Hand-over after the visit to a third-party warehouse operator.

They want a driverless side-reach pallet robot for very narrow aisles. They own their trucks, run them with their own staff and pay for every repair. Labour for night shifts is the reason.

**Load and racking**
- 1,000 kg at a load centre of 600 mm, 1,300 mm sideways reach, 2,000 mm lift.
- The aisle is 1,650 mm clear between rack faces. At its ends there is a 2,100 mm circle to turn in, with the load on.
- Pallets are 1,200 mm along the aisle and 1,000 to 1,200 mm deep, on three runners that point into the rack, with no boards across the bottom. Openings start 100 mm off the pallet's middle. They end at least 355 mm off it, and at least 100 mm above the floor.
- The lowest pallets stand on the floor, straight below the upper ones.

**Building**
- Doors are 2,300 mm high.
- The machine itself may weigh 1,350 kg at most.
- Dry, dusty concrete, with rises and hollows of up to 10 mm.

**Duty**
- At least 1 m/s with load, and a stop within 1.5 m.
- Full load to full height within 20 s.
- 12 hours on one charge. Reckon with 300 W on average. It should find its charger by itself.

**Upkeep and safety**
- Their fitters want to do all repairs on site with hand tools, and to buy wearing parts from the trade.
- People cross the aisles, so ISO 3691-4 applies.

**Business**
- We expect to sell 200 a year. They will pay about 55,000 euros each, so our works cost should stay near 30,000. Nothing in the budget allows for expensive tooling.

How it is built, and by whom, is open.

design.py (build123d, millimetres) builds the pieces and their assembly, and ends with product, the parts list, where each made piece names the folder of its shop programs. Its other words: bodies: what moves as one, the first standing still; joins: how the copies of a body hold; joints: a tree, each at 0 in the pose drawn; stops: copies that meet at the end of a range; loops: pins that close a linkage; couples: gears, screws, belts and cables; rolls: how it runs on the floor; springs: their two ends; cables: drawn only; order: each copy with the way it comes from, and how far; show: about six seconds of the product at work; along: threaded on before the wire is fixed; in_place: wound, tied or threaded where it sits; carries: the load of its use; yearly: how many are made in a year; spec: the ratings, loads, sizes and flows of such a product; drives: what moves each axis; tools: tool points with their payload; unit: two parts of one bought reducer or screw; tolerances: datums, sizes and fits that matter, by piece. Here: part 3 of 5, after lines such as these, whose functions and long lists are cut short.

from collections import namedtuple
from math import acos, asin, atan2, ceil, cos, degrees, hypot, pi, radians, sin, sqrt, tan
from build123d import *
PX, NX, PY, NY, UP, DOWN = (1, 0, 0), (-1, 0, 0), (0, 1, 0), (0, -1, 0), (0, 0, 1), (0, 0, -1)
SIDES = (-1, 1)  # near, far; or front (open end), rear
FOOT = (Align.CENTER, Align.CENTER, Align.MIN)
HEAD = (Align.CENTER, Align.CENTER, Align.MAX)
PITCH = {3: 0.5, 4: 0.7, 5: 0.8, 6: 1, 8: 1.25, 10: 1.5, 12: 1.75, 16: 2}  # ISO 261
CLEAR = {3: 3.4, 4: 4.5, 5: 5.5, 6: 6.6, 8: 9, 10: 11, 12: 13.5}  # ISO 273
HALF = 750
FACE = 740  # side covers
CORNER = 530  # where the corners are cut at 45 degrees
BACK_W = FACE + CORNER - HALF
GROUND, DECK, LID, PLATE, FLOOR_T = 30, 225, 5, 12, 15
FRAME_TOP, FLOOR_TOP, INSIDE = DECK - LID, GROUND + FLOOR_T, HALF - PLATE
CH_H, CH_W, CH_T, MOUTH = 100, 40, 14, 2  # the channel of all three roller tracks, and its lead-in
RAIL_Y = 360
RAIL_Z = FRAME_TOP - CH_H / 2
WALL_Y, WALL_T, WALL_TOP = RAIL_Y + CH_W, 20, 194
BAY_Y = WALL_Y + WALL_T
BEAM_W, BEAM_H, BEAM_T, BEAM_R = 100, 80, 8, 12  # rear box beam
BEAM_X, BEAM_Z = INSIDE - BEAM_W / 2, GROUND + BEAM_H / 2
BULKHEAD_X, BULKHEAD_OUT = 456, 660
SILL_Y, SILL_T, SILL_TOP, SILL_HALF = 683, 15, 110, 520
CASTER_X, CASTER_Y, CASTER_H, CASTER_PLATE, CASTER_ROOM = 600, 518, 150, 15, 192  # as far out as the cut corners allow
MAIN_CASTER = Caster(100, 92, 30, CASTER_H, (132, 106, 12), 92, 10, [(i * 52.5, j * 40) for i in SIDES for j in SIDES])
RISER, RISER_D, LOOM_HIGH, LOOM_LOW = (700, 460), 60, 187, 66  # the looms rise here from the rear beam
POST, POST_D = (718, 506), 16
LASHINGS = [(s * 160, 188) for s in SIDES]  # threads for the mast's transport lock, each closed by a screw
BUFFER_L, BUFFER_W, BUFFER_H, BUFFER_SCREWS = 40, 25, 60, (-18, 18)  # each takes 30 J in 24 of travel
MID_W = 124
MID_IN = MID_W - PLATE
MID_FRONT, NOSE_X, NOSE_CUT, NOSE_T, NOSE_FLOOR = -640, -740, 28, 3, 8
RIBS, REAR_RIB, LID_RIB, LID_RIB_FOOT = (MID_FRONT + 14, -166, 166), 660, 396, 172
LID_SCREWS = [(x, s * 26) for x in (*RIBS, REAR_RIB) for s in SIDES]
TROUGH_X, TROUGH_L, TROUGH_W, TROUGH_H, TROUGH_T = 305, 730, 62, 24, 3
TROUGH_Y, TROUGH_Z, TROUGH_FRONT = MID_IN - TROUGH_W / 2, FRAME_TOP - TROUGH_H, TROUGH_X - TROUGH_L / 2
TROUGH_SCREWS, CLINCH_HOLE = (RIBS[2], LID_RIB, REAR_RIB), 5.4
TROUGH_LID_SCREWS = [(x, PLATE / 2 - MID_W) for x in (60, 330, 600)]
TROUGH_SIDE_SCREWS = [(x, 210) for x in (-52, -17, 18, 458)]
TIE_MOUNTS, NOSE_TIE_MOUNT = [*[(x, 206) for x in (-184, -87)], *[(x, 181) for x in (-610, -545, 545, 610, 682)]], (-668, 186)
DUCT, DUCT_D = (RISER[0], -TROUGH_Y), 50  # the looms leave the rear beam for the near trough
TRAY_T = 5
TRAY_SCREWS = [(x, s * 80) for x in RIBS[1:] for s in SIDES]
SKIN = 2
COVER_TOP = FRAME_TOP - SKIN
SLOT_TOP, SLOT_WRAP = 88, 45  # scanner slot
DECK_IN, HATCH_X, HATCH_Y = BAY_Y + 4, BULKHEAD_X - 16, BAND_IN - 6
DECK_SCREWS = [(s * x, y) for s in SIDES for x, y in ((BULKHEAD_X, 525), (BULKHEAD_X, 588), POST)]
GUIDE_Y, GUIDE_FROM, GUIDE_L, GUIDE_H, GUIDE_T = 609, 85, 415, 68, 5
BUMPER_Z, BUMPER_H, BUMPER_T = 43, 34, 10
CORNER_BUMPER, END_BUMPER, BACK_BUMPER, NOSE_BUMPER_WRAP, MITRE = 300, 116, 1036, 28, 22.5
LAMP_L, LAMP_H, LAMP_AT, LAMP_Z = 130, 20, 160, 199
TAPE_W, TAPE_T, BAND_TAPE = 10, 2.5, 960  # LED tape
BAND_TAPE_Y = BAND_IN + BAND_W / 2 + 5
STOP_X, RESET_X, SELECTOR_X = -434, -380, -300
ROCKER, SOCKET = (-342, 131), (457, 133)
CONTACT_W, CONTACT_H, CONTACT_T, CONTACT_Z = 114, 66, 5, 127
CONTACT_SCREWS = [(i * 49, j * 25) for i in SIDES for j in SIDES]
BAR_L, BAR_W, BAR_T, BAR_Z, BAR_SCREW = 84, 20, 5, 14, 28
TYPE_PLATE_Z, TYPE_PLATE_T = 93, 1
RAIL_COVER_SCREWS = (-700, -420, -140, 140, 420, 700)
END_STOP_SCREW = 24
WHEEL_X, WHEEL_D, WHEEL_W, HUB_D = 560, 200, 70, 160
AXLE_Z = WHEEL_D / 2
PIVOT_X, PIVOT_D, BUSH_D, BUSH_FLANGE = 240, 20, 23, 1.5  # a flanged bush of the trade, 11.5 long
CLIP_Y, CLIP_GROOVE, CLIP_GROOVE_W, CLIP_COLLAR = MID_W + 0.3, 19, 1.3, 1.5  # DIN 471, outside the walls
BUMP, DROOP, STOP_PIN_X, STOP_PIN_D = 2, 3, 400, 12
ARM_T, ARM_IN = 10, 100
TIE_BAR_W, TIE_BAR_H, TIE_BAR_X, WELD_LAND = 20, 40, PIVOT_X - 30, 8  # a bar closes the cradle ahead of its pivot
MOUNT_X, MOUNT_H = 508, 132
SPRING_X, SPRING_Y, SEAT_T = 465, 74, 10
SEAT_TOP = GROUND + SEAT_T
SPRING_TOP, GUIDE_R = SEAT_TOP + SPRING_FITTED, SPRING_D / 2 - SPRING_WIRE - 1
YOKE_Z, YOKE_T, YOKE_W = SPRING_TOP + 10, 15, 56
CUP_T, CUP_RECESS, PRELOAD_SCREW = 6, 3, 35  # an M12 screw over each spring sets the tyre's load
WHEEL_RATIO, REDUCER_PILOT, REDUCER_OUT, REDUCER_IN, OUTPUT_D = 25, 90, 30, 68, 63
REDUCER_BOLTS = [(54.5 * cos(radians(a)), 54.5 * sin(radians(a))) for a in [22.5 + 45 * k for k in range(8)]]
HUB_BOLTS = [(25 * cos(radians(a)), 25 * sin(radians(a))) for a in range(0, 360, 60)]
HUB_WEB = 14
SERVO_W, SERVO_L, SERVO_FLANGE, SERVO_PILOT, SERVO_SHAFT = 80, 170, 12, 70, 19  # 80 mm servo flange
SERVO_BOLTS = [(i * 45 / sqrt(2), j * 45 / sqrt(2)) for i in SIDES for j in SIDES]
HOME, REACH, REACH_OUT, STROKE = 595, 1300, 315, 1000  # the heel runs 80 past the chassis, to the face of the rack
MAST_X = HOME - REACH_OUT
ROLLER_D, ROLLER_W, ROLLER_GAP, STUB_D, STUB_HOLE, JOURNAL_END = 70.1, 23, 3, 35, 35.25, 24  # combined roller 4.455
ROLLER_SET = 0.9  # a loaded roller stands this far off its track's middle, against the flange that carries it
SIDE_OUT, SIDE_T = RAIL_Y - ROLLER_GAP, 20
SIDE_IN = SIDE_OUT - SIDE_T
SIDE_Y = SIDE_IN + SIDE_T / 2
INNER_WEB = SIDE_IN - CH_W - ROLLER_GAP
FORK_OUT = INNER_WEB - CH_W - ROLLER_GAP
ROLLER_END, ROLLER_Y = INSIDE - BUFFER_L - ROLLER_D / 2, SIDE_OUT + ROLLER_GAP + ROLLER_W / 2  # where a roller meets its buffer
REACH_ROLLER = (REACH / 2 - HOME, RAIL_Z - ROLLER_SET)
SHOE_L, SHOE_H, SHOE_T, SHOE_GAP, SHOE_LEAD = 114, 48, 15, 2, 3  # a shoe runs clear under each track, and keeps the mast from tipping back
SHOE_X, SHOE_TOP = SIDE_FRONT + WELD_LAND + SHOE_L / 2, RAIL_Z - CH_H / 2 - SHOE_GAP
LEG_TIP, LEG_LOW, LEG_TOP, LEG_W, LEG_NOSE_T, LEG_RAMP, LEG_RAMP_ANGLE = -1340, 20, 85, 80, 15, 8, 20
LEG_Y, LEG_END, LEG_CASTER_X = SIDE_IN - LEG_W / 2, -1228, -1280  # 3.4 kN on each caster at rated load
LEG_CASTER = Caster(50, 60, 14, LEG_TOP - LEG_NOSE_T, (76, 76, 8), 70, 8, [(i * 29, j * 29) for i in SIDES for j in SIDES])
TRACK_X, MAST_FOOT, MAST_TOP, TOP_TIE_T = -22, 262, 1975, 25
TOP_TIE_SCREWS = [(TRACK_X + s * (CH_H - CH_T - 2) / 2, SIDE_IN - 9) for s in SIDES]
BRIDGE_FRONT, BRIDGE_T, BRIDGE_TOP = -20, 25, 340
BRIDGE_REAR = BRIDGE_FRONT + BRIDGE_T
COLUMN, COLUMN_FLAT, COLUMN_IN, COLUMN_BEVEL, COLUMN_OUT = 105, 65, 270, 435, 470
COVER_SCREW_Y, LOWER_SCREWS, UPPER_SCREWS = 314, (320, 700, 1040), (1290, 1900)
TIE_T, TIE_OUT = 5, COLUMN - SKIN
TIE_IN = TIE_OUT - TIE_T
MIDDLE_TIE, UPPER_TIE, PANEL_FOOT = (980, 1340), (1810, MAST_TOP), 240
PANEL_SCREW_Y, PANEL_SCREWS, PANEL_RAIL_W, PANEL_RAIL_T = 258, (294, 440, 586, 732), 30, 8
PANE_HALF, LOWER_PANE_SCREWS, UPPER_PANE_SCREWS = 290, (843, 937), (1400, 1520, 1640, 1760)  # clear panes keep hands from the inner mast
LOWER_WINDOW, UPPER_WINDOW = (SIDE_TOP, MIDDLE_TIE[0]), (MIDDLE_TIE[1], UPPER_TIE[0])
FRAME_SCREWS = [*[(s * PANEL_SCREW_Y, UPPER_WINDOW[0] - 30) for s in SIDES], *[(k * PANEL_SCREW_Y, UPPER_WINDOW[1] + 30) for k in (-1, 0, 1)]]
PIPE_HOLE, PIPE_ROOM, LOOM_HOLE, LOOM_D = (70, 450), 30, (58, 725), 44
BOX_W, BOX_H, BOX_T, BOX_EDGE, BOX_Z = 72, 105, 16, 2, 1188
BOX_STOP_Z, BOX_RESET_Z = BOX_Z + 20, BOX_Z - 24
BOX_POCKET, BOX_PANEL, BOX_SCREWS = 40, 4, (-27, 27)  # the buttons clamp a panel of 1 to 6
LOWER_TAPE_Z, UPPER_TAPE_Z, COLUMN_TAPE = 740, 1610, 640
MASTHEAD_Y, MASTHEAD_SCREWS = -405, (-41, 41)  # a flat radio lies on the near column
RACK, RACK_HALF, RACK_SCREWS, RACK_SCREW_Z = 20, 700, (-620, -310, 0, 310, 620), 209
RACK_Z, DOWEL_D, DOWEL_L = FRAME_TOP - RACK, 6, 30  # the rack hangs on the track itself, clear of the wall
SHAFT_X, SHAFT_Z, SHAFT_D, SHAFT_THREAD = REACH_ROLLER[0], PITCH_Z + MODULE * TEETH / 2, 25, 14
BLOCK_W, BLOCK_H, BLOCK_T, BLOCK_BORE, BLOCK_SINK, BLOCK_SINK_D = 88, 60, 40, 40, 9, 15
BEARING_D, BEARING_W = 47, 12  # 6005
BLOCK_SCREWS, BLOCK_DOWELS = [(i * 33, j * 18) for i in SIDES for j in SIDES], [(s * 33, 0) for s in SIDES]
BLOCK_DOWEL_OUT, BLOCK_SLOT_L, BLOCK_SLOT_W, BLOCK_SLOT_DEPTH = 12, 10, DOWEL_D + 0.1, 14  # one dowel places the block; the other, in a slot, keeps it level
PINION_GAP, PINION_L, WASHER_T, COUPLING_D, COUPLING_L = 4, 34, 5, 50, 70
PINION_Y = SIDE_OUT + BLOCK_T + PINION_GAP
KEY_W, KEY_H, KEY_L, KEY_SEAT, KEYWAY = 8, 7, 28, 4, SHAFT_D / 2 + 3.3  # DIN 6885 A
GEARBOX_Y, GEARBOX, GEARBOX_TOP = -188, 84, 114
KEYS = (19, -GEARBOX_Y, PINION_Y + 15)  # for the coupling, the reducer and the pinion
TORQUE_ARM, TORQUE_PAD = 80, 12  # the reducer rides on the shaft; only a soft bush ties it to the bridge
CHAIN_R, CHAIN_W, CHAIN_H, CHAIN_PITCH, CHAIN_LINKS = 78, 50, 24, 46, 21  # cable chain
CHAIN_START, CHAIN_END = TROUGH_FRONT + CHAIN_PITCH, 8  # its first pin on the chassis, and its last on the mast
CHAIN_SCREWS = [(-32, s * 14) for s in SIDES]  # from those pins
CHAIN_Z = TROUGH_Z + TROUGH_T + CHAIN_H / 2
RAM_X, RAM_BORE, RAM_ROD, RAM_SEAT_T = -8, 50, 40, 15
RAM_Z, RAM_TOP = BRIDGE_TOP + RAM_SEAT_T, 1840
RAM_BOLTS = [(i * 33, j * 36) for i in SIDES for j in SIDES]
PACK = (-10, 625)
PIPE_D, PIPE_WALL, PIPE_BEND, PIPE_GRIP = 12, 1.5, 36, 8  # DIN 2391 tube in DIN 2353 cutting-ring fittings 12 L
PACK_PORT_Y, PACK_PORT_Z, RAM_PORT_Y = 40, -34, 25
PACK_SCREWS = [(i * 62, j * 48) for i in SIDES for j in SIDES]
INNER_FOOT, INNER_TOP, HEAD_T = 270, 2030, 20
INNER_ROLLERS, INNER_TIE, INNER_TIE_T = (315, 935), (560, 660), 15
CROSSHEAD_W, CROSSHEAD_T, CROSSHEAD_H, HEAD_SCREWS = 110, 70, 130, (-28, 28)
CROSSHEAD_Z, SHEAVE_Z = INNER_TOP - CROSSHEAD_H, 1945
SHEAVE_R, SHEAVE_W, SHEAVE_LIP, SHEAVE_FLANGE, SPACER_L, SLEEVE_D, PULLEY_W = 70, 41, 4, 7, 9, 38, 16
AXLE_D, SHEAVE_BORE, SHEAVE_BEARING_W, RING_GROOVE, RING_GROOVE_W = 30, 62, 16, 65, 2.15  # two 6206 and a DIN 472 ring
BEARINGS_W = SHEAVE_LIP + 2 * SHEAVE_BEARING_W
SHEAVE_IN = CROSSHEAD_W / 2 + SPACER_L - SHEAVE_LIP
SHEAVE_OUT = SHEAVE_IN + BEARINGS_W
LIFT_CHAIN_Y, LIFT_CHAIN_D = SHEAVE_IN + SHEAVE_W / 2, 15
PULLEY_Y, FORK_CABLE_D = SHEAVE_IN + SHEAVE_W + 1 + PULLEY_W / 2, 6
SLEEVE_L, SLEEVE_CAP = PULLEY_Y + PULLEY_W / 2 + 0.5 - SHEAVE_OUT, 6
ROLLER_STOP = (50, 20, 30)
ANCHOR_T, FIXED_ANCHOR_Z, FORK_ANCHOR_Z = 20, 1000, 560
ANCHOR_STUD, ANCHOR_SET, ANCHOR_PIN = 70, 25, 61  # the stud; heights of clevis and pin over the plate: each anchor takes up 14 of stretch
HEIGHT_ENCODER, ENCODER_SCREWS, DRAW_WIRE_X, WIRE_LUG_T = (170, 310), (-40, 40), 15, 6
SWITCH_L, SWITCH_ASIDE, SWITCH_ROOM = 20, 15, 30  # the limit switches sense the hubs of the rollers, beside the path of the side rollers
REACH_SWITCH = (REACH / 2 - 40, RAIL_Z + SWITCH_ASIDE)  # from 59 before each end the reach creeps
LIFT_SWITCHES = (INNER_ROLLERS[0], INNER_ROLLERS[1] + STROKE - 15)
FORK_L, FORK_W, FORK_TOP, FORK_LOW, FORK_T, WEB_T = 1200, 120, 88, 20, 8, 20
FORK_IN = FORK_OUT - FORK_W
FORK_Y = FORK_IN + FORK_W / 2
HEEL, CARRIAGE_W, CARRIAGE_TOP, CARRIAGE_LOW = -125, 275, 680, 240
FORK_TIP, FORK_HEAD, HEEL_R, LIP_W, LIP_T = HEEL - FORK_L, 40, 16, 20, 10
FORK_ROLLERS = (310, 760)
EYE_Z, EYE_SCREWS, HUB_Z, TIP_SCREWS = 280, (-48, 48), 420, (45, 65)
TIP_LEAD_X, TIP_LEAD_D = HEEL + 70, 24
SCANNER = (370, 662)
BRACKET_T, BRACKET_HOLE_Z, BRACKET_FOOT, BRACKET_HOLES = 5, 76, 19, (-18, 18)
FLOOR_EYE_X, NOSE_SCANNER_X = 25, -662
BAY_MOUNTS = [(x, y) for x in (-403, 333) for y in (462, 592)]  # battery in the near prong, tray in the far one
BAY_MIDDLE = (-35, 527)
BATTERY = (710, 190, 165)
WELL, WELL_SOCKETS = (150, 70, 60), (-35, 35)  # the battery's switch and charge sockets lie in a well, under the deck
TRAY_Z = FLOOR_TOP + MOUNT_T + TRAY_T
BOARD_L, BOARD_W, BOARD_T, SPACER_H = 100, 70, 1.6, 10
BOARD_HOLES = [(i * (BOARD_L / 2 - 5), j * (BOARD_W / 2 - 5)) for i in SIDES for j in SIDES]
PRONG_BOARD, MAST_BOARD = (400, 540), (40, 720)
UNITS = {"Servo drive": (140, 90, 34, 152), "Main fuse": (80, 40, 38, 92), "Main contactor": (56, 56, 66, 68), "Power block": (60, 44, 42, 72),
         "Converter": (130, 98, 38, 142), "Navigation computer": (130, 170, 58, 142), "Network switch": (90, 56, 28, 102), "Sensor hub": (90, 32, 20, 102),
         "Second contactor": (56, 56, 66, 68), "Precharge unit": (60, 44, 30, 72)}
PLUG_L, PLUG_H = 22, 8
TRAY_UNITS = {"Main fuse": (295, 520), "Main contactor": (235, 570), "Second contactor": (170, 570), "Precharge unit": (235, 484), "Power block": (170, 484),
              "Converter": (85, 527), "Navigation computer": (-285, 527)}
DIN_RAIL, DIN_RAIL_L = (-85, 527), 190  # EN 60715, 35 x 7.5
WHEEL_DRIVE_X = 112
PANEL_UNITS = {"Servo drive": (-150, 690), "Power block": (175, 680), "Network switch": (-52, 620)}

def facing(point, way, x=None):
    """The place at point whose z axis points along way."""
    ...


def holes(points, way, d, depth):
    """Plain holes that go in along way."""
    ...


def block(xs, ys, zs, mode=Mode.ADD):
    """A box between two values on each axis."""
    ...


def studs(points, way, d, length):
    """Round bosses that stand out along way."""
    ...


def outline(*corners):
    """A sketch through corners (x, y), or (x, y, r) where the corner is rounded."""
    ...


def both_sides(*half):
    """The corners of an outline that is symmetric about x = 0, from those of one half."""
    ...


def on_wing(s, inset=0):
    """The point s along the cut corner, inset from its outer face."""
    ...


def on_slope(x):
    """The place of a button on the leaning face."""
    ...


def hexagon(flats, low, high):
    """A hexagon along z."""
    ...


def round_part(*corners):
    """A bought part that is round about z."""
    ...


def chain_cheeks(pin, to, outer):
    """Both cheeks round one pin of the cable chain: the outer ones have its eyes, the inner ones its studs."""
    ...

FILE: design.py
def chain_bracket(outer):
    """An open end bracket, with its pin at the origin."""
    with BuildPart() as p:
        block((-CHAIN_PITCH, -18), (-CHAIN_W / 2, CHAIN_W / 2), (-CHAIN_H / 2, CHAIN_H / 2))
        block((-CHAIN_PITCH, 0), (6 - CHAIN_W / 2, CHAIN_W / 2 - 6), (3 - CHAIN_H / 2, CHAIN_H / 2), Mode.SUBTRACT)
        chain_cheeks(0, -20, outer)
        holes([(x, y, -CHAIN_H / 2) for x, y in CHAIN_SCREWS], UP, CLEAR[4], 3)
    return p.part


# ---- Bought hydraulics and lift chain ends
def cylinder_barrel():
    """It stands on z = 0. The port with the hose-burst valve faces +y."""
    top, r = RAM_TOP - RAM_Z, RAM_BORE / 2
    port, level = PIPE_HOLE[0] - RAM_X, PIPE_HOLE[1] - RAM_Z
    with BuildPart() as p:
        with BuildSketch():
            RectangleRounded(92, 96, 8)
        extrude(amount=15)
        add(round_part((0, 15), (r + 5, 15), (r + 5, top - 50), (r + 8, top - 50), (r + 8, top), (0, top)))
        block((r, port + 13), (-13, 13), (level - 13, level + 13))
        studs([(port, 13, level)], PY, 20, RAM_PORT_Y - 13)
        holes([(0, 0, top)], DOWN, RAM_ROD + 0.1, 30)
        holes([(0, 0, top - 30)], DOWN, RAM_BORE + 0.1, STROKE + 50)
        holes([(0, 0, top - 30)], DOWN, RAM_ROD, top - 70)
        holes([(0, 0, level)], PX, 8, port + 4)
        holes([(port, 0, level)], PY, 8, RAM_PORT_Y)
        holes([(port, RAM_PORT_Y, level)], NY, PIPE_D, PIPE_GRIP)
        holes([(x, y, 0) for x, y in RAM_BOLTS], UP, CLEAR[10], 15)
    return p.part


def cylinder_rod():
    piston, shoulder = RAM_TOP - RAM_Z - 30 - STROKE, CROSSHEAD_Z - RAM_Z
    return round_part((0, piston - 50), (RAM_BORE / 2, piston - 50), (RAM_BORE / 2, piston), (RAM_ROD / 2, piston), (RAM_ROD / 2, shoulder), (12.45, shoulder), (12.45, shoulder + 19), (11.5, shoulder + 20), (0, shoulder + 20))


def power_pack():
    """Its manifold lies on y = 0, with the motor above and the tank below. The port faces down, and the valves face +x."""
    with BuildPart() as p:
        block((-52, 52), (0, 104), (-35, 35))
        block((-72, 72), (0, 10), (-58, 58))
        with Locations((0, 53, 0)):
            add(round_part((0, -62), (44, -62), (44, 35), (50, 35), (50, 235), (46, 235), (46, 300, 8), (0, 300)))
        with BuildSketch(Plane.XY.offset(-62)), Locations((-10.5, 53.5)):  # 3 l, of which the cylinder takes 2
            RectangleRounded(131, 103, 30)
        extrude(amount=-233)
        studs([(-60, 66, -62)], UP, 22, 6)  # filler and breather
        port = (PIPE_HOLE[0] - PACK[0], PACK_PORT_Y, PACK_PORT_Z)
        block((52, port[0] + 11), (28, 52), (-22, 2))
        studs([port], UP, 20, 12)
        holes([port], UP, PIPE_D, PIPE_GRIP)
        holes([port], UP, 8, 24)
        studs([(port[0], PACK_PORT_Y, 2)], UP, 19, 40)  # pressure transducer
        studs([(52, 74, 10)], PX, 32, 28)
        block((40, 92), (38, 82), (76, 124))  # terminal box
        holes([(x, 0, z) for x, z in PACK_SCREWS], PY, CLEAR[8], 10)
    return p.part


def chain_anchor():
    """A clevis on an M12 stud. z = 0 is the top of the plate that holds it."""
    with BuildPart() as p:
        top = ANCHOR_PIN + 12
        studs([(0, 0, ANCHOR_SET)], DOWN, 12, ANCHOR_STUD)
        extrude(Plane.XZ * outline((-10, ANCHOR_SET), (10, ANCHOR_SET), (10, top, 8), (-10, top, 8)), 13, both=True)
        block((-10, 10), (-LIFT_CHAIN_D / 2, LIFT_CHAIN_D / 2), (ANCHOR_PIN - 12, top), Mode.SUBTRACT)
        studs([(0, -14, ANCHOR_PIN)], PY, 6, 28)
    return p.part


# ---- Bought electrics
def well_socket(x):
    """The floor of a sunk socket in the back of the battery's well."""
    return x, BATTERY[1] / 2 - WELL[1] - 8, BATTERY[2] - 35

def battery():
    length, width, height = BATTERY
    with BuildPart() as p:
        Box(length, width, height, align=FOOT)
        fillet(p.edges().filter_by(Axis.Z), 8)
        Box(length + 50, width - 30, 4, align=FOOT)
        holes([(x - BAY_MIDDLE[0], y - BAY_MIDDLE[1], 0) for x, y in BAY_MOUNTS], UP, CLEAR[8], 4)
        for s in SIDES:  # grips
            block((s * 240, s * 290), (-55, 55), (height - 20, height), Mode.SUBTRACT)
        studs([(-length / 2, y, height - 25) for y in (-42, -8)], NX, 26, 12)  # load and bus sockets
        block((-WELL[0] / 2, WELL[0] / 2), (width / 2 - WELL[1], width / 2), (height - WELL[2], height), Mode.SUBTRACT)
        holes([well_socket(x) for x in WELL_SOCKETS], PY, 24, 8)
    return p.part


def unit(name, fins=0):
    """An electric unit on two flanged feet along x, with a row of keyed plugs at each end."""
    length, width, height, screws = UNITS[name]
    with BuildPart() as p:
        Box(length, width, height - PLUG_H, align=FOOT)
        Box(screws + 12, min(width - 10, 60), 3, align=FOOT)
        holes([(s * screws / 2, 0, 0) for s in SIDES], UP, CLEAR[4], 3)
        plugs = width // 16
        with Locations((0, 0, height)):
            with GridLocations(length - PLUG_L, width / plugs, 2, plugs):
                Box(PLUG_L, width / plugs - 2, PLUG_H, align=HEAD)
            if fins:
                with GridLocations(0, (width - 6) / (fins - 1), 1, fins):
                    Box(length - 2 * PLUG_L - 10, 3, PLUG_H, align=HEAD)
    return p.part


def din_rail():
    with BuildPart() as p:
        extrude(Plane.YZ * outline(*both_sides((13.5, 0), (13.5, 6.5), (17.5, 6.5), (17.5, 7.5), (12.5, 7.5), (12.5, 1))), DIN_RAIL_L / 2, both=True)
        holes([(s * (DIN_RAIL_L / 2 - 8), 0, 0) for s in SIDES], UP, CLEAR[4], 1)
    return p.part


def rail_module(width):
    """A controller that clips on the rail, with a row of terminals on each shoulder."""
    with BuildPart() as p:
        half = [(17.55, 7.5), (17.55, 6.45), (16.9, 6.45), (17.55, 4), (48, 4), (48, 70), (34, 70), (34, 100, 3)]
        extrude(Plane.YZ * outline(*both_sides(*half)), width / 2, both=True)
        with Locations((0, 0, 70)), GridLocations(7.5, 82, int(width / 7.5) - 1, 2):
            Cylinder(1, 4, align=HEAD, mode=Mode.SUBTRACT)
    return p.part


def scanner(size, low):
    """A laser scanner that hangs head down on the sensor bracket, its back on y = 0."""
    with BuildPart() as p:
        block((-size / 2, size / 2), (0, size - 4), (BRACKET_HOLE_Z - 22, BRACKET_HOLE_Z + 18))
        fillet(p.edges().filter_by(Axis.Z), 6)
        with Locations((0, size / 2, 0)):
            add(round_part((0, low), (size / 2 - 10, low, 3), (size / 2 - 4, BRACKET_HOLE_Z - 22), (0, BRACKET_HOLE_Z - 22)))
        studs([(0, 16, BRACKET_HOLE_Z + 18)], UP, 14, 10)
        holes([(x, 0, BRACKET_HOLE_Z) for x in BRACKET_HOLES], PY, 5, 9)
    return p.part


def floor_camera():
    with BuildPart() as p:
        block((-25, 25), (0, 2 * FLOOR_EYE_X), (BRACKET_HOLE_Z - 20, BRACKET_HOLE_Z + 20))
        studs([(0, FLOOR_EYE_X, BRACKET_HOLE_Z - 20)], DOWN, 40, 14)
        studs([(0, FLOOR_EYE_X, BRACKET_HOLE_Z + 20)], UP, 14, 10)
        holes([(x, 0, BRACKET_HOLE_Z) for x in BRACKET_HOLES], PY, 5, 9)
    return p.part


def radio():
    """A flat puck on a flange, with its socket below."""
    with BuildPart() as p:
        with BuildSketch():
            RectangleRounded(96, 66, 8)
        extrude(amount=3)
        add(round_part((0, -10), (8, -10), (8, 0), (32, 0), (32, 12, 6), (0, 12)))
        holes([(x, 0, 0) for x in MASTHEAD_SCREWS], UP, CLEAR[4], 3)
    return p.part


def pallet_camera():
    with BuildPart() as p:
        block((0, 40), (-56, 56), (-18, 18))
        fillet(p.edges().filter_by(Axis.X), 5)
        studs([(0, y, 0) for y in (-20, 0, 20)], NX, 15, 8)
        holes([(0, y, 0) for y in EYE_SCREWS], PX, 4, 11)
    return p.part


def tip_sensor():
    with BuildPart() as p:
        block((30, 75), (-12, 12), (-18, 0))
        studs([(30, 0, -9)], NX, 12, 3)
        holes([(x, 0, 0) for x in TIP_SCREWS], DOWN, 4, 11)
    return p.part


def height_encoder():
    with BuildPart() as p:
        block((0, 58), (-32, 32), (-30, 30))
        fillet(p.edges().filter_by(Axis.X), 8)
        block((0, 3), (-47, 47), (-12, 12))
        studs([(DRAW_WIRE_X - BRIDGE_REAR, 0, 30)], UP, 12, 10)
        holes([(0, y, 0) for y in ENCODER_SCREWS], PX, CLEAR[4], 3)
    return p.part


def limit_switch():
    """An M12 inductive switch with its lock nut on z = 0. It is set 2.5 from the roller's hub."""
    with BuildPart() as p:
        add(round_part((0, 1 - CH_T), (6, 1 - CH_T), (6, SWITCH_L), (0, SWITCH_L)))
        hexagon(17, 0, 4)
    return p.part


def panel_part(*head):
    """A part for a 22 mm hole: the corners of its head above z = 0, an M22 barrel for a panel of 1 to 6 and its nut, and the contact block."""
    return round_part((0, -44), (10, -44), (10, -12), (11, -12), (11, 0), *head)


def stop_button():
    return panel_part((14, 0), (14, 7), (10, 8), (10, 9.5), (18, 10), (18, 19, 7), (0, 19))


def push_button():
    return panel_part((14, 0), (14, 4), (13, 5), (10, 5), (10, 7, 1), (0, 7))


def selector_switch():
    with BuildPart() as p:
        add(panel_part((14, 0), (14, 6), (0, 6)))
        block((-13, 13), (-3.5, 3.5), (6, 18))
    return p.part


def charge_socket():
    return panel_part((16, 0), (16, 8, 2), (0, 8))


def main_switch():
    with BuildPart() as p:
        block((-7, 7), (-19, 19), (0, 2))
        extrude(Plane.YZ * outline((-13, 2), (13, 2), (13, 7), (0, 4), (-13, 3)), 4.5, both=True)
        block((-5.5, 5.5), (-15, 15), (-24, 0))
        extrude(Plane.YZ * outline(*both_sides((15.6, -SKIN), (15, -SKIN - 6))), 4, both=True)
    return p.part


def corner_lamp():
    """Its lens stands in the cover's window; z = 0 is the cover's inner face."""
    with BuildPart() as p:
        with BuildSketch():
            RectangleRounded(LAMP_L, LAMP_H, 5)
        extrude(amount=SKIN + 1.5)
        block((-LAMP_L / 2 - 8, LAMP_L / 2 + 8), (-LAMP_H / 2 - 6, LAMP_H / 2 + 6), (-12, 0))
    return p.part


def safety_edge(length, mitres=(0, 0)):
    """A length of switching rubber edge along x, with its back on y = 0. A mitred end meets its neighbour at a corner."""
    h = BUMPER_H / 2
    skin = [(0, -h), (BUMPER_T - 4, -h), (BUMPER_T, 5 - h), (BUMPER_T, h - 5), (BUMPER_T - 4, h), (0, h)]
    hollow = [(2.5, 2.5 - h), (BUMPER_T - 5, 2.5 - h), (BUMPER_T - 2.5, 6 - h), (BUMPER_T - 2.5, h - 6), (BUMPER_T - 5, h - 2.5), (2.5, h - 2.5)]
    start, end = [tan(radians(m)) * (BUMPER_T + 1) for m in mitres]
    with BuildPart() as p:
        extrude(Plane.YZ.offset(-10) * (outline(*skin) - outline(*hollow)), length + 20, PX)
        extrude(outline((0, 0), (length, 0), (length + end, BUMPER_T + 1), (-start, BUMPER_T + 1)), BUMPER_H, both=True, mode=Mode.INTERSECT)
    return p.part


def nose_edge():
    """Three lengths, vulcanised together round the corners of the nose."""
    half = MID_W - NOSE_CUT
    front, wrap = safety_edge(2 * half, (MITRE, MITRE)), Pos(half, 0, 0) * Rot(0, 0, -45) * safety_edge(NOSE_BUMPER_WRAP, (MITRE, 0))
    with BuildPart() as p:
        add([Pos(-half, 0, 0) * front, wrap, Rot(0, 180, 0) * wrap])
    return p.part


def led_tape(length):
    with BuildPart() as p:
        Box(length, TAPE_W, TAPE_T, align=HEAD)
    return p.part


# ---- Where each copy stands
HERE, TURN, FLIP = Location(), Rot(0, 0, 180), Rot(180, 0, 0)
PAIR = (TURN, HERE)  # near and far prong, or front and rear drive unit: the one is the other turned round
CORNERS = (TURN, FLIP, Rot(0, 180, 0), HERE)
QUARTERS = [(i, j) for j in SIDES for i in SIDES]
MAST = Pos(MAST_X, 0, 0)
ACROSS = Rot(0, 0, 90)


def pair(*places):
    return [side * place for side in PAIR for place in places]


def within(frames, points, turn=HERE):
    """The points, in each of the frames."""
    return [frame * Pos(*point) * turn for frame in frames for point in points]


def outward(points, x=None):
    """On the mast's near side and then on its far side, each facing away from the centre line."""
    return [MAST * facing((px, s * y, z), (0, s, 0), x) for s in SIDES for px, y, z in points]


def feet(name, frames):
    """The two screws of a unit."""
    return within(frames, [(s * UNITS[name][3] / 2, 0, 3) for s in SIDES])


def on_middle_walls(points, y, way=1):
    """On the near wall and then on the far one, each facing out of the prong or into it."""
    return [facing((x, s * y, z), (0, way * s, 0), PX) for s in SIDES for x, z in points]


def on_mast_back(points):
    return [MAST * facing((TIE_OUT, y, z), PX) for y, z in points]


def axles(caster, frames):
    return [frame * facing((0, caster.trail, caster.d / 2), PX) for frame in frames]


def chain_pins(reach):
    """The pins (x, z) of the cable chain, with the mast so far out from where it is drawn: a lower run, a half circle and an upper run."""
    r, p, loop = CHAIN_R, CHAIN_PITCH, CHAIN_START + CHAIN_PITCH
    for _ in range(8):
        pins = [(CHAIN_START + k * p, 0) for k in range(int((loop - CHAIN_START) / p) + 1)]
        gap = loop - pins[-1][0]
        a = atan2(r, gap) + asin((p * p - gap * gap - 2 * r * r) / (2 * r * hypot(gap, r)))
        while a < pi:
            pins.append((loop + r * sin(a), r - r * cos(a)))
            a += 2 * asin(p / (2 * r))
        x = pins[-1][0] - sqrt(p * p - (2 * r - pins[-1][1]) ** 2)
        pins += [(x - k * p, 2 * r) for k in range(CHAIN_LINKS + 1 - len(pins))]
        loop += (MAST_X + CHAIN_END - reach - pins[-1][0]) / 2
    return pins


def chain_slopes(reach):
    """The angle of each link, from 0 in the lower run to 180 in the upper."""
    pins = chain_pins(reach)
    return [degrees(atan2(b[1] - a[1], b[0] - a[0])) for a, b in zip(pins, pins[1:])]


LINKS = [Pos(x, TROUGH_Y, CHAIN_Z + z) * Rot(0, -slope, 0) for (x, z), slope in zip(chain_pins(0), chain_slopes(0))]
CHAIN_BRACKETS = [Pos(CHAIN_START, TROUGH_Y, CHAIN_Z), MAST * Pos(CHAIN_END, TROUGH_Y, CHAIN_Z + 2 * CHAIN_R)]
CASTERS = [Pos(i * CASTER_X, j * CASTER_Y, 0) for i, j in QUARTERS]
MOUNTS = pair(facing((MOUNT_X, 0, AXLE_Z), PX, PY))
SERVOS = [*within(MOUNTS, [(0, 0, -REDUCER_IN)]), MAST * facing((SHAFT_X, GEARBOX_Y, SHAFT_Z + GEARBOX_TOP), DOWN, NX)]
HUBS = within(MOUNTS, [(0, 0, REDUCER_OUT)])
BRACKETS = [*pair(Pos(*SCANNER, FLOOR_TOP)), Pos(0, FLOOR_EYE_X, GROUND + TRAY_T) * TURN, Pos(NOSE_SCANNER_X, 0, GROUND + NOSE_FLOOR) * ACROSS]
BOARDS = [*pair(Pos(*PRONG_BOARD, FLOOR_TOP) * ACROSS), MAST * facing((TIE_IN, *MAST_BOARD), NX, PY)]
ON_TRAY = {name: Pos(x, y, TRAY_Z) * ACROSS for name, (x, y) in TRAY_UNITS.items()}
ON_PANEL = {name: MAST * facing((TIE_IN, y, z), NX, UP) for name, (y, z) in PANEL_UNITS.items()}
DRIVES = [*[Pos(s * WHEEL_DRIVE_X, 0, GROUND + TRAY_T) * ACROSS for s in SIDES], ON_PANEL["Servo drive"]]
SENSOR_HUB = MAST * facing((HEEL + PLATE, 0, HUB_Z), PX, PY)
CONTACTS = TURN * facing((0, FACE, CONTACT_Z), PY, NX)
BARS = within([CONTACTS], [(0, s * BAR_Z, CONTACT_T) for s in SIDES])
BAR_STUDS = [(s * BAR_SCREW, 0) for s in SIDES]
BOXES = [MAST * facing((0, s * COLUMN_OUT, BOX_Z), (0, s, 0), (-s, 0, 0)) for s in SIDES]
CHASSIS_STOPS, CHASSIS_RESETS = pair(on_slope(STOP_X)), pair(on_slope(RESET_X))
SELECTOR, CHARGE_SOCKET = TURN * on_slope(SELECTOR_X), facing((SOCKET[0], FACE, SOCKET[1]), PY)
BOX_HOLES = [(0, z - BOX_Z) for z in (BOX_STOP_Z, BOX_RESET_Z)]
ROLLERS = [*outward([(REACH_ROLLER[0], SIDE_OUT, REACH_ROLLER[1])]), *outward([(TRACK_X, INNER_WEB, z) for z in INNER_ROLLERS]),
           *outward([(TRACK_X - s * ROLLER_SET, FORK_OUT, z) for s, z in zip(SIDES, FORK_ROLLERS)])]
ROLLERS_OF = {"mast": (1, 2), "inner mast": (3, 4, 5, 6), "fork carriage": (7, 8, 9, 10)}
BUFFERS = [facing((i * INSIDE, j * ROLLER_Y, RAIL_Z), (-i, 0, 0), UP) for i in SIDES for j in SIDES]
TORQUE_BUSH = MAST * facing((BRIDGE_REAR, GEARBOX_Y, SHAFT_Z - TORQUE_ARM), PX)
LEG_CASTERS = within([MAST], [(LEG_CASTER_X, s * LEG_Y, 0) for s in SIDES])
BLOCKS = [MAST * facing((SHAFT_X, s * SIDE_OUT, SHAFT_Z), (0, s, 0), (-s, 0, 0)) for s in SIDES]
PINIONS = outward([(SHAFT_X, PINION_Y, SHAFT_Z)], UP)
COUPLING = MAST * facing((SHAFT_X, 0, SHAFT_Z), PY, UP)
SHEAVES = outward([(RAM_X, SHEAVE_IN, SHEAVE_Z)])
ANCHOR_TOPS = ((RAM_X + SHEAVE_R, FIXED_ANCHOR_Z), (RAM_X - SHEAVE_R, FORK_ANCHOR_Z + ANCHOR_T))
ANCHORS = within([MAST], [(x, s * LIFT_CHAIN_Y, z) for x, z in ANCHOR_TOPS for s in SIDES])
MASTHEAD = [MAST * Pos(0, MASTHEAD_Y, MAST_TOP + TOP_TIE_T)]
FORK_TOPS = within([MAST], [(0, s * FORK_Y, FORK_TOP) for s in SIDES])
COLUMNS = [MAST * side for side in PAIR]
COVER_SCREW_HEIGHTS = LOWER_SCREWS + UPPER_SCREWS

PLACES = {
    # Chassis frame
    "Back plate": [Pos(INSIDE, 0, 0)],
    "Rear beam": [Pos(BEAM_X, 0, BEAM_Z)],
    "Prong floor": pair(Pos(0, 0, GROUND)),
    "Prong wall": [Pos(0, s * (WALL_Y + WALL_T / 2), 0) for s in SIDES],
    "Reach channel": pair(facing((0, WALL_Y, RAIL_Z), PX, UP)),
    "Bulkhead": [side * Pos(s * k * BULKHEAD_X, 0, 0) for side, k in zip(PAIR, SIDES) for s in SIDES],
    "Caster plate": [Pos(0, 0, CASTER_H + CASTER_PLATE / 2) * corner for corner in CORNERS],
    "Deck post": [Pos(i * POST[0], j * POST[1], CASTER_H + CASTER_PLATE) for i, j in QUARTERS],
    "Prong end": [Pos(PLATE / 2 - HALF, 0, 0) * side for side in PAIR],
    "Sill": pair(Pos(0, SILL_Y, 0)),
    "Slot roof": pair(Pos(0, 0, SLOT_TOP + 1)),
    "Inner deck beam": pair(Pos(0, BAY_Y + 2, 0)),
    "Outer deck beam": pair(Pos(0, HATCH_Y, 0)),
    "Skirt": pair(Pos(0, 0, GROUND)),
    "Near middle wall": [Pos(0, PLATE / 2 - MID_W, 0)],
    "Far middle wall": [Pos(0, MID_W - PLATE / 2, 0)],
    "Middle rib": [Pos(x, 0, 0) for x in RIBS],
    "Rear rib": [Pos(REAR_RIB, 0, 0)],
    "Lid rib": [Pos(s * LID_RIB, 0, 0) for s in SIDES],
    "Nose": [HERE],
    "Nose skirt": [HERE],
    "Nose floor": [Pos(0, 0, GROUND)],
    "Middle deck": [Pos(0, 0, DECK - LID / 2) * side for side in (FLIP, HERE)],
    # Tracks, lids, covers and trim
    "Rack": [Pos(0, s * (WALL_Y + RACK / 2), RACK_Z) for s in SIDES],
    "Rack screw": pair(*[facing((x, WALL_Y + RACK, RACK_SCREW_Z), PY) for x in RACK_SCREWS]),
    "Rail cover": pair(Pos(0, RAIL_Y + CH_W / 2, FRAME_TOP)),
    "Rail cover screw": pair(*[Pos(x, RAIL_Y + CH_W / 2, DECK) for x in RAIL_COVER_SCREWS]),
    "End stop": [Pos(PLATE / 2 - HALF, 0, RAIL_Z) * side for side in PAIR],
    "End stop screw": [facing((-HALF, j * (RAIL_Y + END_STOP_SCREW), RAIL_Z + i * (CH_H - CH_T) / 2), NX) for i, j in QUARTERS],
    "Buffer": BUFFERS,
    "Buffer screw": within(BUFFERS, [(x, 0, -PLATE) for x in BUFFER_SCREWS], FLIP),
    "Lashing screw": [facing((HALF, y, z), PX) for y, z in LASHINGS],
    "Trough": [Pos(TROUGH_X, s * TROUGH_Y, TROUGH_Z) for s in SIDES],
    "Trough screw": [Pos(x, s * TROUGH_Y, TROUGH_Z + TROUGH_T) for s in SIDES for x in TROUGH_SCREWS],
    "Trough side screw": on_middle_walls(TROUGH_SIDE_SCREWS, MID_W),
    "Trough lid": [Pos(0, 0, FRAME_TOP)],
    "Trough lid screw": [Pos(x, y, DECK) for x, y in TROUGH_LID_SCREWS],
    "Tie mount": on_middle_walls(TIE_MOUNTS, MID_IN, -1) + on_middle_walls([NOSE_TIE_MOUNT], MID_W - NOSE_T, -1),
    "Tie mount screw": on_middle_walls(TIE_MOUNTS, MID_W) + on_middle_walls([NOSE_TIE_MOUNT], MID_W),
    "Clinch nut": [Pos(CHAIN_START + x, TROUGH_Y + y, TROUGH_Z) * FLIP for x, y in CHAIN_SCREWS],
    "Duct bush": [Pos(*DUCT, GROUND + BEAM_H)],
    "Riser bush": [Pos(RISER[0], s * RISER[1], CASTER_H + CASTER_PLATE) for s in SIDES],
    "Middle lid": [Pos(0, 0, FRAME_TOP)],
    "Lid screw": [Pos(x, y, DECK) for x, y in LID_SCREWS],
    "Near cover": [TURN],
    "Far cover": [HERE],
    "Top frame": pair(Pos(0, 0, COVER_TOP)),
    "Light band": pair(Pos(0, 0, FRAME_TOP)),
    "Band tape": pair(Pos(0, BAND_TAPE_Y, FRAME_TOP)),
    "Deck": pair(Pos(0, 0, FRAME_TOP)),
    "Deck screw": pair(*[Pos(x, y, DECK) for x, y in DECK_SCREWS]),
    "Guide plate": pair(*[Pos(x, GUIDE_Y, DECK) for x in (-GUIDE_FROM - GUIDE_L, GUIDE_FROM)]),
    "Side bumper": pair(Pos(-CORNER, FACE, BUMPER_Z)),
    "Corner bumper": [Pos(0, 0, BUMPER_Z) * corner * Pos(CORNER, FACE, 0) * Rot(0, 0, -45) for corner in CORNERS],
    "End bumper": [Pos(-HALF, s * (WALL_Y + BACK_W) / 2 - END_BUMPER / 2, BUMPER_Z) * ACROSS for s in SIDES],
    "Back bumper": [Pos(HALF, BACK_BUMPER / 2, BUMPER_Z) * Rot(0, 0, -90)],
    "Nose bumper": [Pos(NOSE_X, 0, BUMPER_Z) * ACROSS],
    "Type plate": [facing((HALF, 0, TYPE_PLATE_Z), PX, PY)],
    "Corner lamp": [facing((i * on_wing(LAMP_AT, SKIN)[0], j * on_wing(LAMP_AT, SKIN)[1], LAMP_Z), (i, j, 0), (j, -i, 0)) for i, j in QUARTERS],
    "Contact plate": [CONTACTS],
    "Contact screw": within([CONTACTS], [(x, y, CONTACT_T) for x, y in CONTACT_SCREWS]),
    "Contact nut": within([CONTACTS], [(x, y, -SKIN) for x, y in CONTACT_SCREWS], FLIP),
    "Contact bar": BARS,
    "Bar screw": within(BARS, [(x, y, BAR_T) for x, y in BAR_STUDS]),
    "Bar nut": within(BARS, [(x, y, -CONTACT_T) for x, y in BAR_STUDS], FLIP),
    # Buttons: first those of the chassis, then those of the mast
    "Stop collar": CHASSIS_STOPS,
    "Stop button": within(CHASSIS_STOPS, [(0, 0, 1)]) + within(BOXES, [(*BOX_HOLES[0], BOX_T)]),
    "Reset button": CHASSIS_RESETS + within(BOXES, [(*BOX_HOLES[1], BOX_T)]),
    "Mode selector": [SELECTOR],
    "Charge socket": [CHARGE_SOCKET],
    "Panel nut": within([CHASSIS_STOPS[0], CHASSIS_RESETS[0], SELECTOR, CHASSIS_STOPS[1], CHASSIS_RESETS[1], CHARGE_SOCKET], [(0, 0, -SKIN)], FLIP) + within(BOXES, [(x, y, BOX_T - BOX_PANEL) for x, y in BOX_HOLES], FLIP),
    "Main switch": [TURN * facing((ROCKER[0], FACE, ROCKER[1]), PY, NX)],
    # Casters and drive units
    "Caster head": CASTERS,
    "Caster fork": CASTERS,
    "Caster wheels": axles(MAIN_CASTER, CASTERS),
    "Caster screw": within(CASTERS, [(x, y, CASTER_H + CASTER_PLATE) for x, y in MAIN_CASTER.bolts]),
    "Cradle plate": MOUNTS,
    "Cradle arm": pair(*[Pos(0, s * (ARM_IN + ARM_T / 2), 0) for s in SIDES]),
    "Cradle tie": pair(Pos(TIE_BAR_X, 0, AXLE_Z)),
    "Spring seat": pair(Pos(SPRING_X, 0, GROUND)),
    "Spring yoke": pair(Pos(SPRING_X, 0, YOKE_Z)),
    "Preload screw": pair(*[Pos(SPRING_X, s * SPRING_Y, SPRING_TOP + CUP_T - CUP_RECESS + PRELOAD_SCREW) for s in SIDES]),
    "Preload nut": pair(*[Pos(SPRING_X, s * SPRING_Y, YOKE_Z + YOKE_T) for s in SIDES]),
    "Spring cup": pair(*[Pos(SPRING_X, s * SPRING_Y, SPRING_TOP) for s in SIDES]),
    "Spring guide": pair(*[Pos(SPRING_X, s * SPRING_Y, SEAT_TOP) for s in SIDES]),
    "Wheel spring": pair(*[Pos(SPRING_X, s * SPRING_Y, SEAT_TOP) for s in SIDES]),
    "Pivot pin": pair(facing((PIVOT_X, 0, AXLE_Z), PY)),
    "Pivot bush": pair(*[facing((PIVOT_X, s * (ARM_IN + ARM_T), AXLE_Z), (0, s, 0)) for s in SIDES]),
    "Pivot clip": pair(*[facing((PIVOT_X, s * CLIP_Y, AXLE_Z), (0, s, 0)) for s in SIDES]),
    "Stop pin": pair(*[facing((STOP_PIN_X, s * MID_W, AXLE_Z), (0, s, 0)) for s in SIDES]),
    "Wheel reducer": MOUNTS,
    "Wheel reducer input": SERVOS[:2],
    "Wheel reducer output": MOUNTS,
    "Reducer screw": within(MOUNTS, [(x, y, PLATE) for x, y in REDUCER_BOLTS]),
    "Servo": SERVOS,
    "Servo rotor": SERVOS,
    "Servo screw": within(SERVOS, [(x, y, -SERVO_FLANGE) for x, y in SERVO_BOLTS], FLIP),
    "Wheel hub": HUBS,
    "Hub screw": within(HUBS, [(x, y, HUB_WEB) for x, y in HUB_BOLTS]),
    "Tyre": pair(facing((WHEEL_X, 0, AXLE_Z), PX)),
    # Electrics
    "Battery": [TURN * Pos(*BAY_MIDDLE, FLOOR_TOP)],
    "Battery screw": [TURN * Pos(x, y, FLOOR_TOP + 4) for x, y in BAY_MOUNTS],
    "Rubber mount": [Pos(x, y, FLOOR_TOP) for x, y in BAY_MOUNTS],
    "Mount nut": [Pos(x, y, TRAY_Z) for x, y in BAY_MOUNTS],
    "Electrics tray": [Pos(*BAY_MIDDLE, TRAY_Z - TRAY_T)],
    **{name: [place] for name, place in ON_TRAY.items()},
    "Power block": [ON_TRAY["Power block"], ON_PANEL["Power block"]],
    "Network switch": [ON_PANEL["Network switch"]],
    "Tray unit screw": [screw for name, place in ON_TRAY.items() for screw in feet(name, [place])],
    "DIN rail": [Pos(*DIN_RAIL, TRAY_Z)],
    "Rail screw": [Pos(DIN_RAIL[0] + s * (DIN_RAIL_L / 2 - 8), DIN_RAIL[1], TRAY_Z + 1) for s in SIDES],
    "Safety controller": [Pos(DIN_RAIL[0] - 31, DIN_RAIL[1], TRAY_Z)],
    "Motion controller": [Pos(DIN_RAIL[0] + 46, DIN_RAIL[1], TRAY_Z)],
    "Drive tray": [Pos(0, 0, GROUND)],
    "Drive tray screw": [Pos(x, y, GROUND) * FLIP for x, y in TRAY_SCREWS],
    "Servo drive": DRIVES,
    "Drive screw": feet("Servo drive", DRIVES[:2]),
    "Panel unit screw": [screw for name, place in ON_PANEL.items() for screw in feet(name, [place])],
    "Output board": within(BOARDS, [(0, 0, SPACER_H)]),
    "Board spacer": within(BOARDS, [(x, y, 0) for x, y in BOARD_HOLES]),
    "Board screw": within(BOARDS, [(x, y, SPACER_H + BOARD_T) for x, y in BOARD_HOLES]),
    "Sensor bracket": BRACKETS,
    "Bracket screw": within(BRACKETS, [(x, -BRACKET_FOOT, BRACKET_T) for x in BRACKET_HOLES]),
    "Sensor screw": within(BRACKETS, [(x, -BRACKET_T, BRACKET_HOLE_Z) for x in BRACKET_HOLES], Rot(90, 0, 0)),
    "Safety scanner": BRACKETS[:2] + BRACKETS[3:],
    "Floor camera": BRACKETS[2:3],
    "Limit switch": [facing((s * REACH_SWITCH[0], WALL_Y, REACH_SWITCH[1]), PY) for s in SIDES] + [MAST * facing((TRACK_X - SWITCH_ASIDE, -SIDE_IN, z), NY) for z in LIFT_SWITCHES],
    "Cable chain foot": CHAIN_BRACKETS[:1],
    "Cable chain link": LINKS,
    "Cable chain head": CHAIN_BRACKETS[1:],
    "Chain end screw": within(CHAIN_BRACKETS, [(x, y, 3 - CHAIN_H / 2) for x, y in CHAIN_SCREWS]),
    # Mast frame
    "Side plate": within([MAST], [(0, s * SIDE_Y, 0) for s in SIDES]),
    "Tilt shoe": within([MAST], [(SHOE_X, s * (SIDE_OUT + SHOE_T / 2), SHOE_TOP) for s in SIDES]),
    "Leg bar": within([MAST], [(0, s * LEG_Y, 0) for s in SIDES]),
    "Leg nose": within([MAST], [(0, s * LEG_Y, LEG_TOP) for s in SIDES]),
    "Bridge": [MAST * Pos(BRIDGE_FRONT, 0, 0)],
    "Cylinder seat": [MAST * Pos(0, 0, BRIDGE_TOP)],
    "Outer channel": [MAST * Pos(TRACK_X, s * SIDE_IN, MAST_FOOT) * side * TURN for s, side in zip(SIDES, PAIR)],
    "Middle tie": [MAST * Pos(0, 0, MIDDLE_TIE[0])],
    "Upper tie": [MAST * Pos(0, 0, UPPER_TIE[0])],
    "Anchor bar": [MAST * Pos(0, 0, FIXED_ANCHOR_Z - ANCHOR_T)],
    "Panel rail": [MAST * Pos(TIE_IN - PANEL_RAIL_T / 2, 0, 0) * side for side in PAIR],

    "Cover post": [MAST * facing((TRACK_X - CH_H / 2, s * COVER_SCREW_Y, z), NX) for s in SIDES for z in COVER_SCREW_HEIGHTS],
    "Roller stub": ROLLERS,
    "Roller ring": ROLLERS,
    "Roller cap": ROLLERS,
    "Leg caster head": LEG_CASTERS,
    "Leg caster fork": LEG_CASTERS,
    "Leg caster wheels": axles(LEG_CASTER, LEG_CASTERS),
    "Leg caster screw": within(LEG_CASTERS, [(x, y, LEG_TOP) for x, y in LEG_CASTER.bolts]),
    "Loom bush": outward([(LOOM_HOLE[0], SIDE_OUT, LOOM_HOLE[1])]),
    # Reach drive
    "Half shaft": outward([(SHAFT_X, 0, SHAFT_Z)], UP),
    "Key": within([MAST], [(SHAFT_X, y, SHAFT_Z + SHAFT_D / 2 - KEY_SEAT) for y in (-KEYS[2], KEYS[2], -KEYS[1], -KEYS[0], KEYS[0])]),
    "Shaft coupling": [COUPLING],
    "Coupling screw": within([COUPLING], [(0, SHAFT_D / 2 + 12, s * KEYS[0]) for s in SIDES], Rot(-90, 0, 0)),
    "Bearing block": BLOCKS,
    "Block screw": within(BLOCKS, [(x, y, BLOCK_T - BLOCK_SINK) for x, y in BLOCK_SCREWS]),
    "Block dowel": within(BLOCKS, [(x, y, BLOCK_DOWEL_OUT - DOWEL_L) for x, y in BLOCK_DOWELS]),
    "Shaft bearing outer": within(BLOCKS, [(0, 0, BLOCK_T - BEARING_W)]),
    "Shaft bearing inner": within(BLOCKS, [(0, 0, BLOCK_T - BEARING_W)]),
    "Pinion spacer": within(PINIONS, [(0, 0, -PINION_GAP)]),
    "Pinion": PINIONS,
    "Shaft washer": within(PINIONS, [(0, 0, PINION_L)]),
    "Shaft screw": within(PINIONS, [(0, 0, PINION_L + WASHER_T)]),
    "Reach reducer": [MAST * Pos(SHAFT_X, GEARBOX_Y, SHAFT_Z)],
    "Reach reducer input": SERVOS[2:],
    "Reach reducer output": [MAST * facing((SHAFT_X, GEARBOX_Y, SHAFT_Z), PY, UP)],
    "Torque bush": [TORQUE_BUSH],
    "Gearbox screw": within([TORQUE_BUSH], [(0, 0, 3 * TORQUE_PAD + 2)]),
    # Lift
    "Cylinder": [MAST * Pos(RAM_X, 0, RAM_Z)],
    "Cylinder rod": [MAST * Pos(RAM_X, 0, RAM_Z)],
    "Cylinder screw": within([MAST], [(RAM_X + x, y, RAM_Z + 15) for x, y in RAM_BOLTS]),
    "Power pack": [MAST * Pos(PACK[0], SIDE_OUT, PACK[1])],
    "Pack screw": [MAST * facing((PACK[0] + x, SIDE_OUT + 10, PACK[1] + z), PY) for x, z in PACK_SCREWS],
    "Lift pipe": [MAST * Pos(PIPE_HOLE[0], SIDE_OUT + PACK_PORT_Y, PIPE_HOLE[1])],
    "Height encoder": [MAST * Pos(BRIDGE_REAR, *HEIGHT_ENCODER)],
    "Encoder screw": [MAST * facing((BRIDGE_REAR + 3, HEIGHT_ENCODER[0] + y, HEIGHT_ENCODER[1]), PX) for y in ENCODER_SCREWS],
    "Chain anchor": ANCHORS,
    "Anchor nut": within(ANCHORS, [(0, 0, -ANCHOR_T)], FLIP),
    "Anchor lock nut": ANCHORS,
    "Cable gland": within([MAST], [(x, s * PULLEY_Y, z) for x, z in ANCHOR_TOPS for s in SIDES]),
    "Inner channel": [MAST * Pos(TRACK_X, s * INNER_WEB, INNER_FOOT) * side * TURN for s, side in zip(SIDES, PAIR)],
    "Inner tie": [MAST * Pos(TRACK_X + CH_H / 2, 0, INNER_TIE[0])],
    "Head plate": [MAST * Pos(TRACK_X, 0, INNER_TOP)],
    "Roller stop": within([MAST], [(TRACK_X, s * (INNER_WEB - CH_T - ROLLER_STOP[1] / 2), FORK_ROLLERS[1] + STROKE + ROLLER_D / 2) for s in SIDES]),
    "Crosshead": [MAST * Pos(RAM_X, 0, CROSSHEAD_Z)],
    "Head screw": within([MAST], [(RAM_X, y, INNER_TOP + HEAD_T) for y in HEAD_SCREWS]),
    "Rod screw": [MAST * facing((RAM_X - 12.45 - 20, 0, CROSSHEAD_Z + 10), NX)],
    "Sheave axle": [MAST * facing((RAM_X, 0, SHEAVE_Z), PY)],
    "Sheave spacer": outward([(RAM_X, CROSSHEAD_W / 2, SHEAVE_Z)]),
    "Sheave": SHEAVES,
    "Sheave bearing outer": within(SHEAVES, [(0, 0, SHEAVE_LIP), (0, 0, SHEAVE_LIP + SHEAVE_BEARING_W)]),
    "Sheave bearing inner": within(SHEAVES, [(0, 0, SHEAVE_LIP), (0, 0, SHEAVE_LIP + SHEAVE_BEARING_W)]),
    "Snap ring": within(SHEAVES, [(0, 0, BEARINGS_W)]),
    "Pulley sleeve": outward([(RAM_X, SHEAVE_OUT, SHEAVE_Z)]),
    "Cable pulley": outward([(RAM_X, PULLEY_Y, SHEAVE_Z)]),
    "Axle screw": outward([(RAM_X, SHEAVE_OUT + SLEEVE_L + SLEEVE_CAP, SHEAVE_Z)]),
    # Fork carriage
    "Outer fork web": within([MAST], [(0, s * (FORK_OUT - WEB_T / 2), 0) for s in SIDES]),
    "Inner fork web": within([MAST], [(0, s * (FORK_IN + WEB_T / 2), 0) for s in SIDES]),
    "Fork top": FORK_TOPS,
    "Carriage plate": [MAST * Pos(HEEL, 0, 0)],
    "Carriage lip": [MAST * Pos(HEEL + PLATE - LIP_W / 2, 0, CARRIAGE_TOP)],
    "Fork anchor plate": [MAST * Pos(0, 0, FORK_ANCHOR_Z)],
    "Wire lug": [MAST * Pos(0, 0, FORK_ANCHOR_Z)],
    "Fork bush": [MAST * facing((TIP_LEAD_X, s * FORK_IN, HUB_Z), (0, -s, 0)) for s in SIDES],
    "Tip sensor": within(FORK_TOPS, [(FORK_TIP, 0, -FORK_T)]),
    "Tip screw": within(FORK_TOPS, [(FORK_TIP + x, 0, 0) for x in TIP_SCREWS]),
    "Pallet camera": [MAST * Pos(HEEL + PLATE, 0, EYE_Z)],
    "Camera screw": [MAST * facing((HEEL, y, EYE_Z), NX) for y in EYE_SCREWS],
    "Sensor hub": [SENSOR_HUB],
    "Sensor hub screw": feet("Sensor hub", [SENSOR_HUB]),
    # Covers of the mast
    "Top tie": [MAST * Pos(0, 0, MAST_TOP)],
    "Top tie screw": within([MAST], [(x, s * y, MAST_TOP + TOP_TIE_T) for s in SIDES for x, y in TOP_TIE_SCREWS]),
    "Radio": MASTHEAD,
    "Masthead screw": within(MASTHEAD, [(x, 0, 3) for x in MASTHEAD_SCREWS]),
    "Back panel": [MAST * Pos(TIE_IN, 0, 0)],
    "Panel screw": on_mast_back([(s * PANEL_SCREW_Y, z) for s in SIDES for z in PANEL_SCREWS]),
    "Pane frame": [MAST * Pos(TIE_IN - PANEL_RAIL_T, 0, 0)],
    "Frame screw": on_mast_back(FRAME_SCREWS),
    "Lower pane": [MAST * facing((TIE_IN, 0, LOWER_WINDOW[0]), PX, PY)],
    "Upper pane": [MAST * facing((TIE_IN, 0, UPPER_WINDOW[0]), PX, PY)],
    "Pane screw": on_mast_back([(s * PANEL_SCREW_Y, z) for s in SIDES for z in LOWER_PANE_SCREWS + UPPER_PANE_SCREWS]),
    "Lower column cover": COLUMNS,
    "Upper column cover": COLUMNS,
    "Cover screw": [MAST * facing((i * COLUMN, j * COVER_SCREW_Y, z), (i, 0, 0)) for i, j in QUARTERS for z in COVER_SCREW_HEIGHTS],
    "Lower light strip": within(COLUMNS, [(0, COLUMN_OUT, 0)]),
    "Upper light strip": within(COLUMNS, [(0, COLUMN_OUT, 0)]),
    "Column tape": [column * facing((0, COLUMN_OUT, z), PY, UP) for column in COLUMNS for z in (LOWER_TAPE_Z, UPPER_TAPE_Z)],
    "Stop box": BOXES,
    "Box screw": within(BOXES, [(x, 0, -SKIN) for x in BOX_SCREWS], FLIP),
    "Rack brush": [MAST * Pos(i * COLUMN, j * (WALL_Y + RACK / 2), 0) * side for j in SIDES for i, side in zip(SIDES, PAIR)],
}


def placed(name, piece):
    return [place * piece for place in PLACES[name]]


# ---- Words for the product's lists
WHITE, BLACK, SMOKED = "#f1ecdf paint", "#1b1c20 paint", "#23262b plastic"
NUMBERED, ENDS = ((1, -1), (2, 1)), ((1, "front"), (2, "rear"))
S355, S235, DC01 = "structural steel S355", "mild steel S235", "steel DC01"


def made(material, finish, *names):
    return {name: {"folder": name.lower().replace(" ", "_"), "material": material, "finish": finish} for name in names}


def standard(parts):
    return {name: {"bought": part} for name, part in parts.items()}


def bought(name, finish, grams, threads=(), **more):
    return {"bought": name, "finish": finish, "grams": grams, **({"threads": list(threads)} if threads else {}), **more}


def threads(points, way, d, length, male=False, pitch=None):
    return [{"male": male, "d": d, "pitch": pitch or PITCH[d], "from": list(p), "to": [a + length * b for a, b in zip(p, way)]} for p in points]
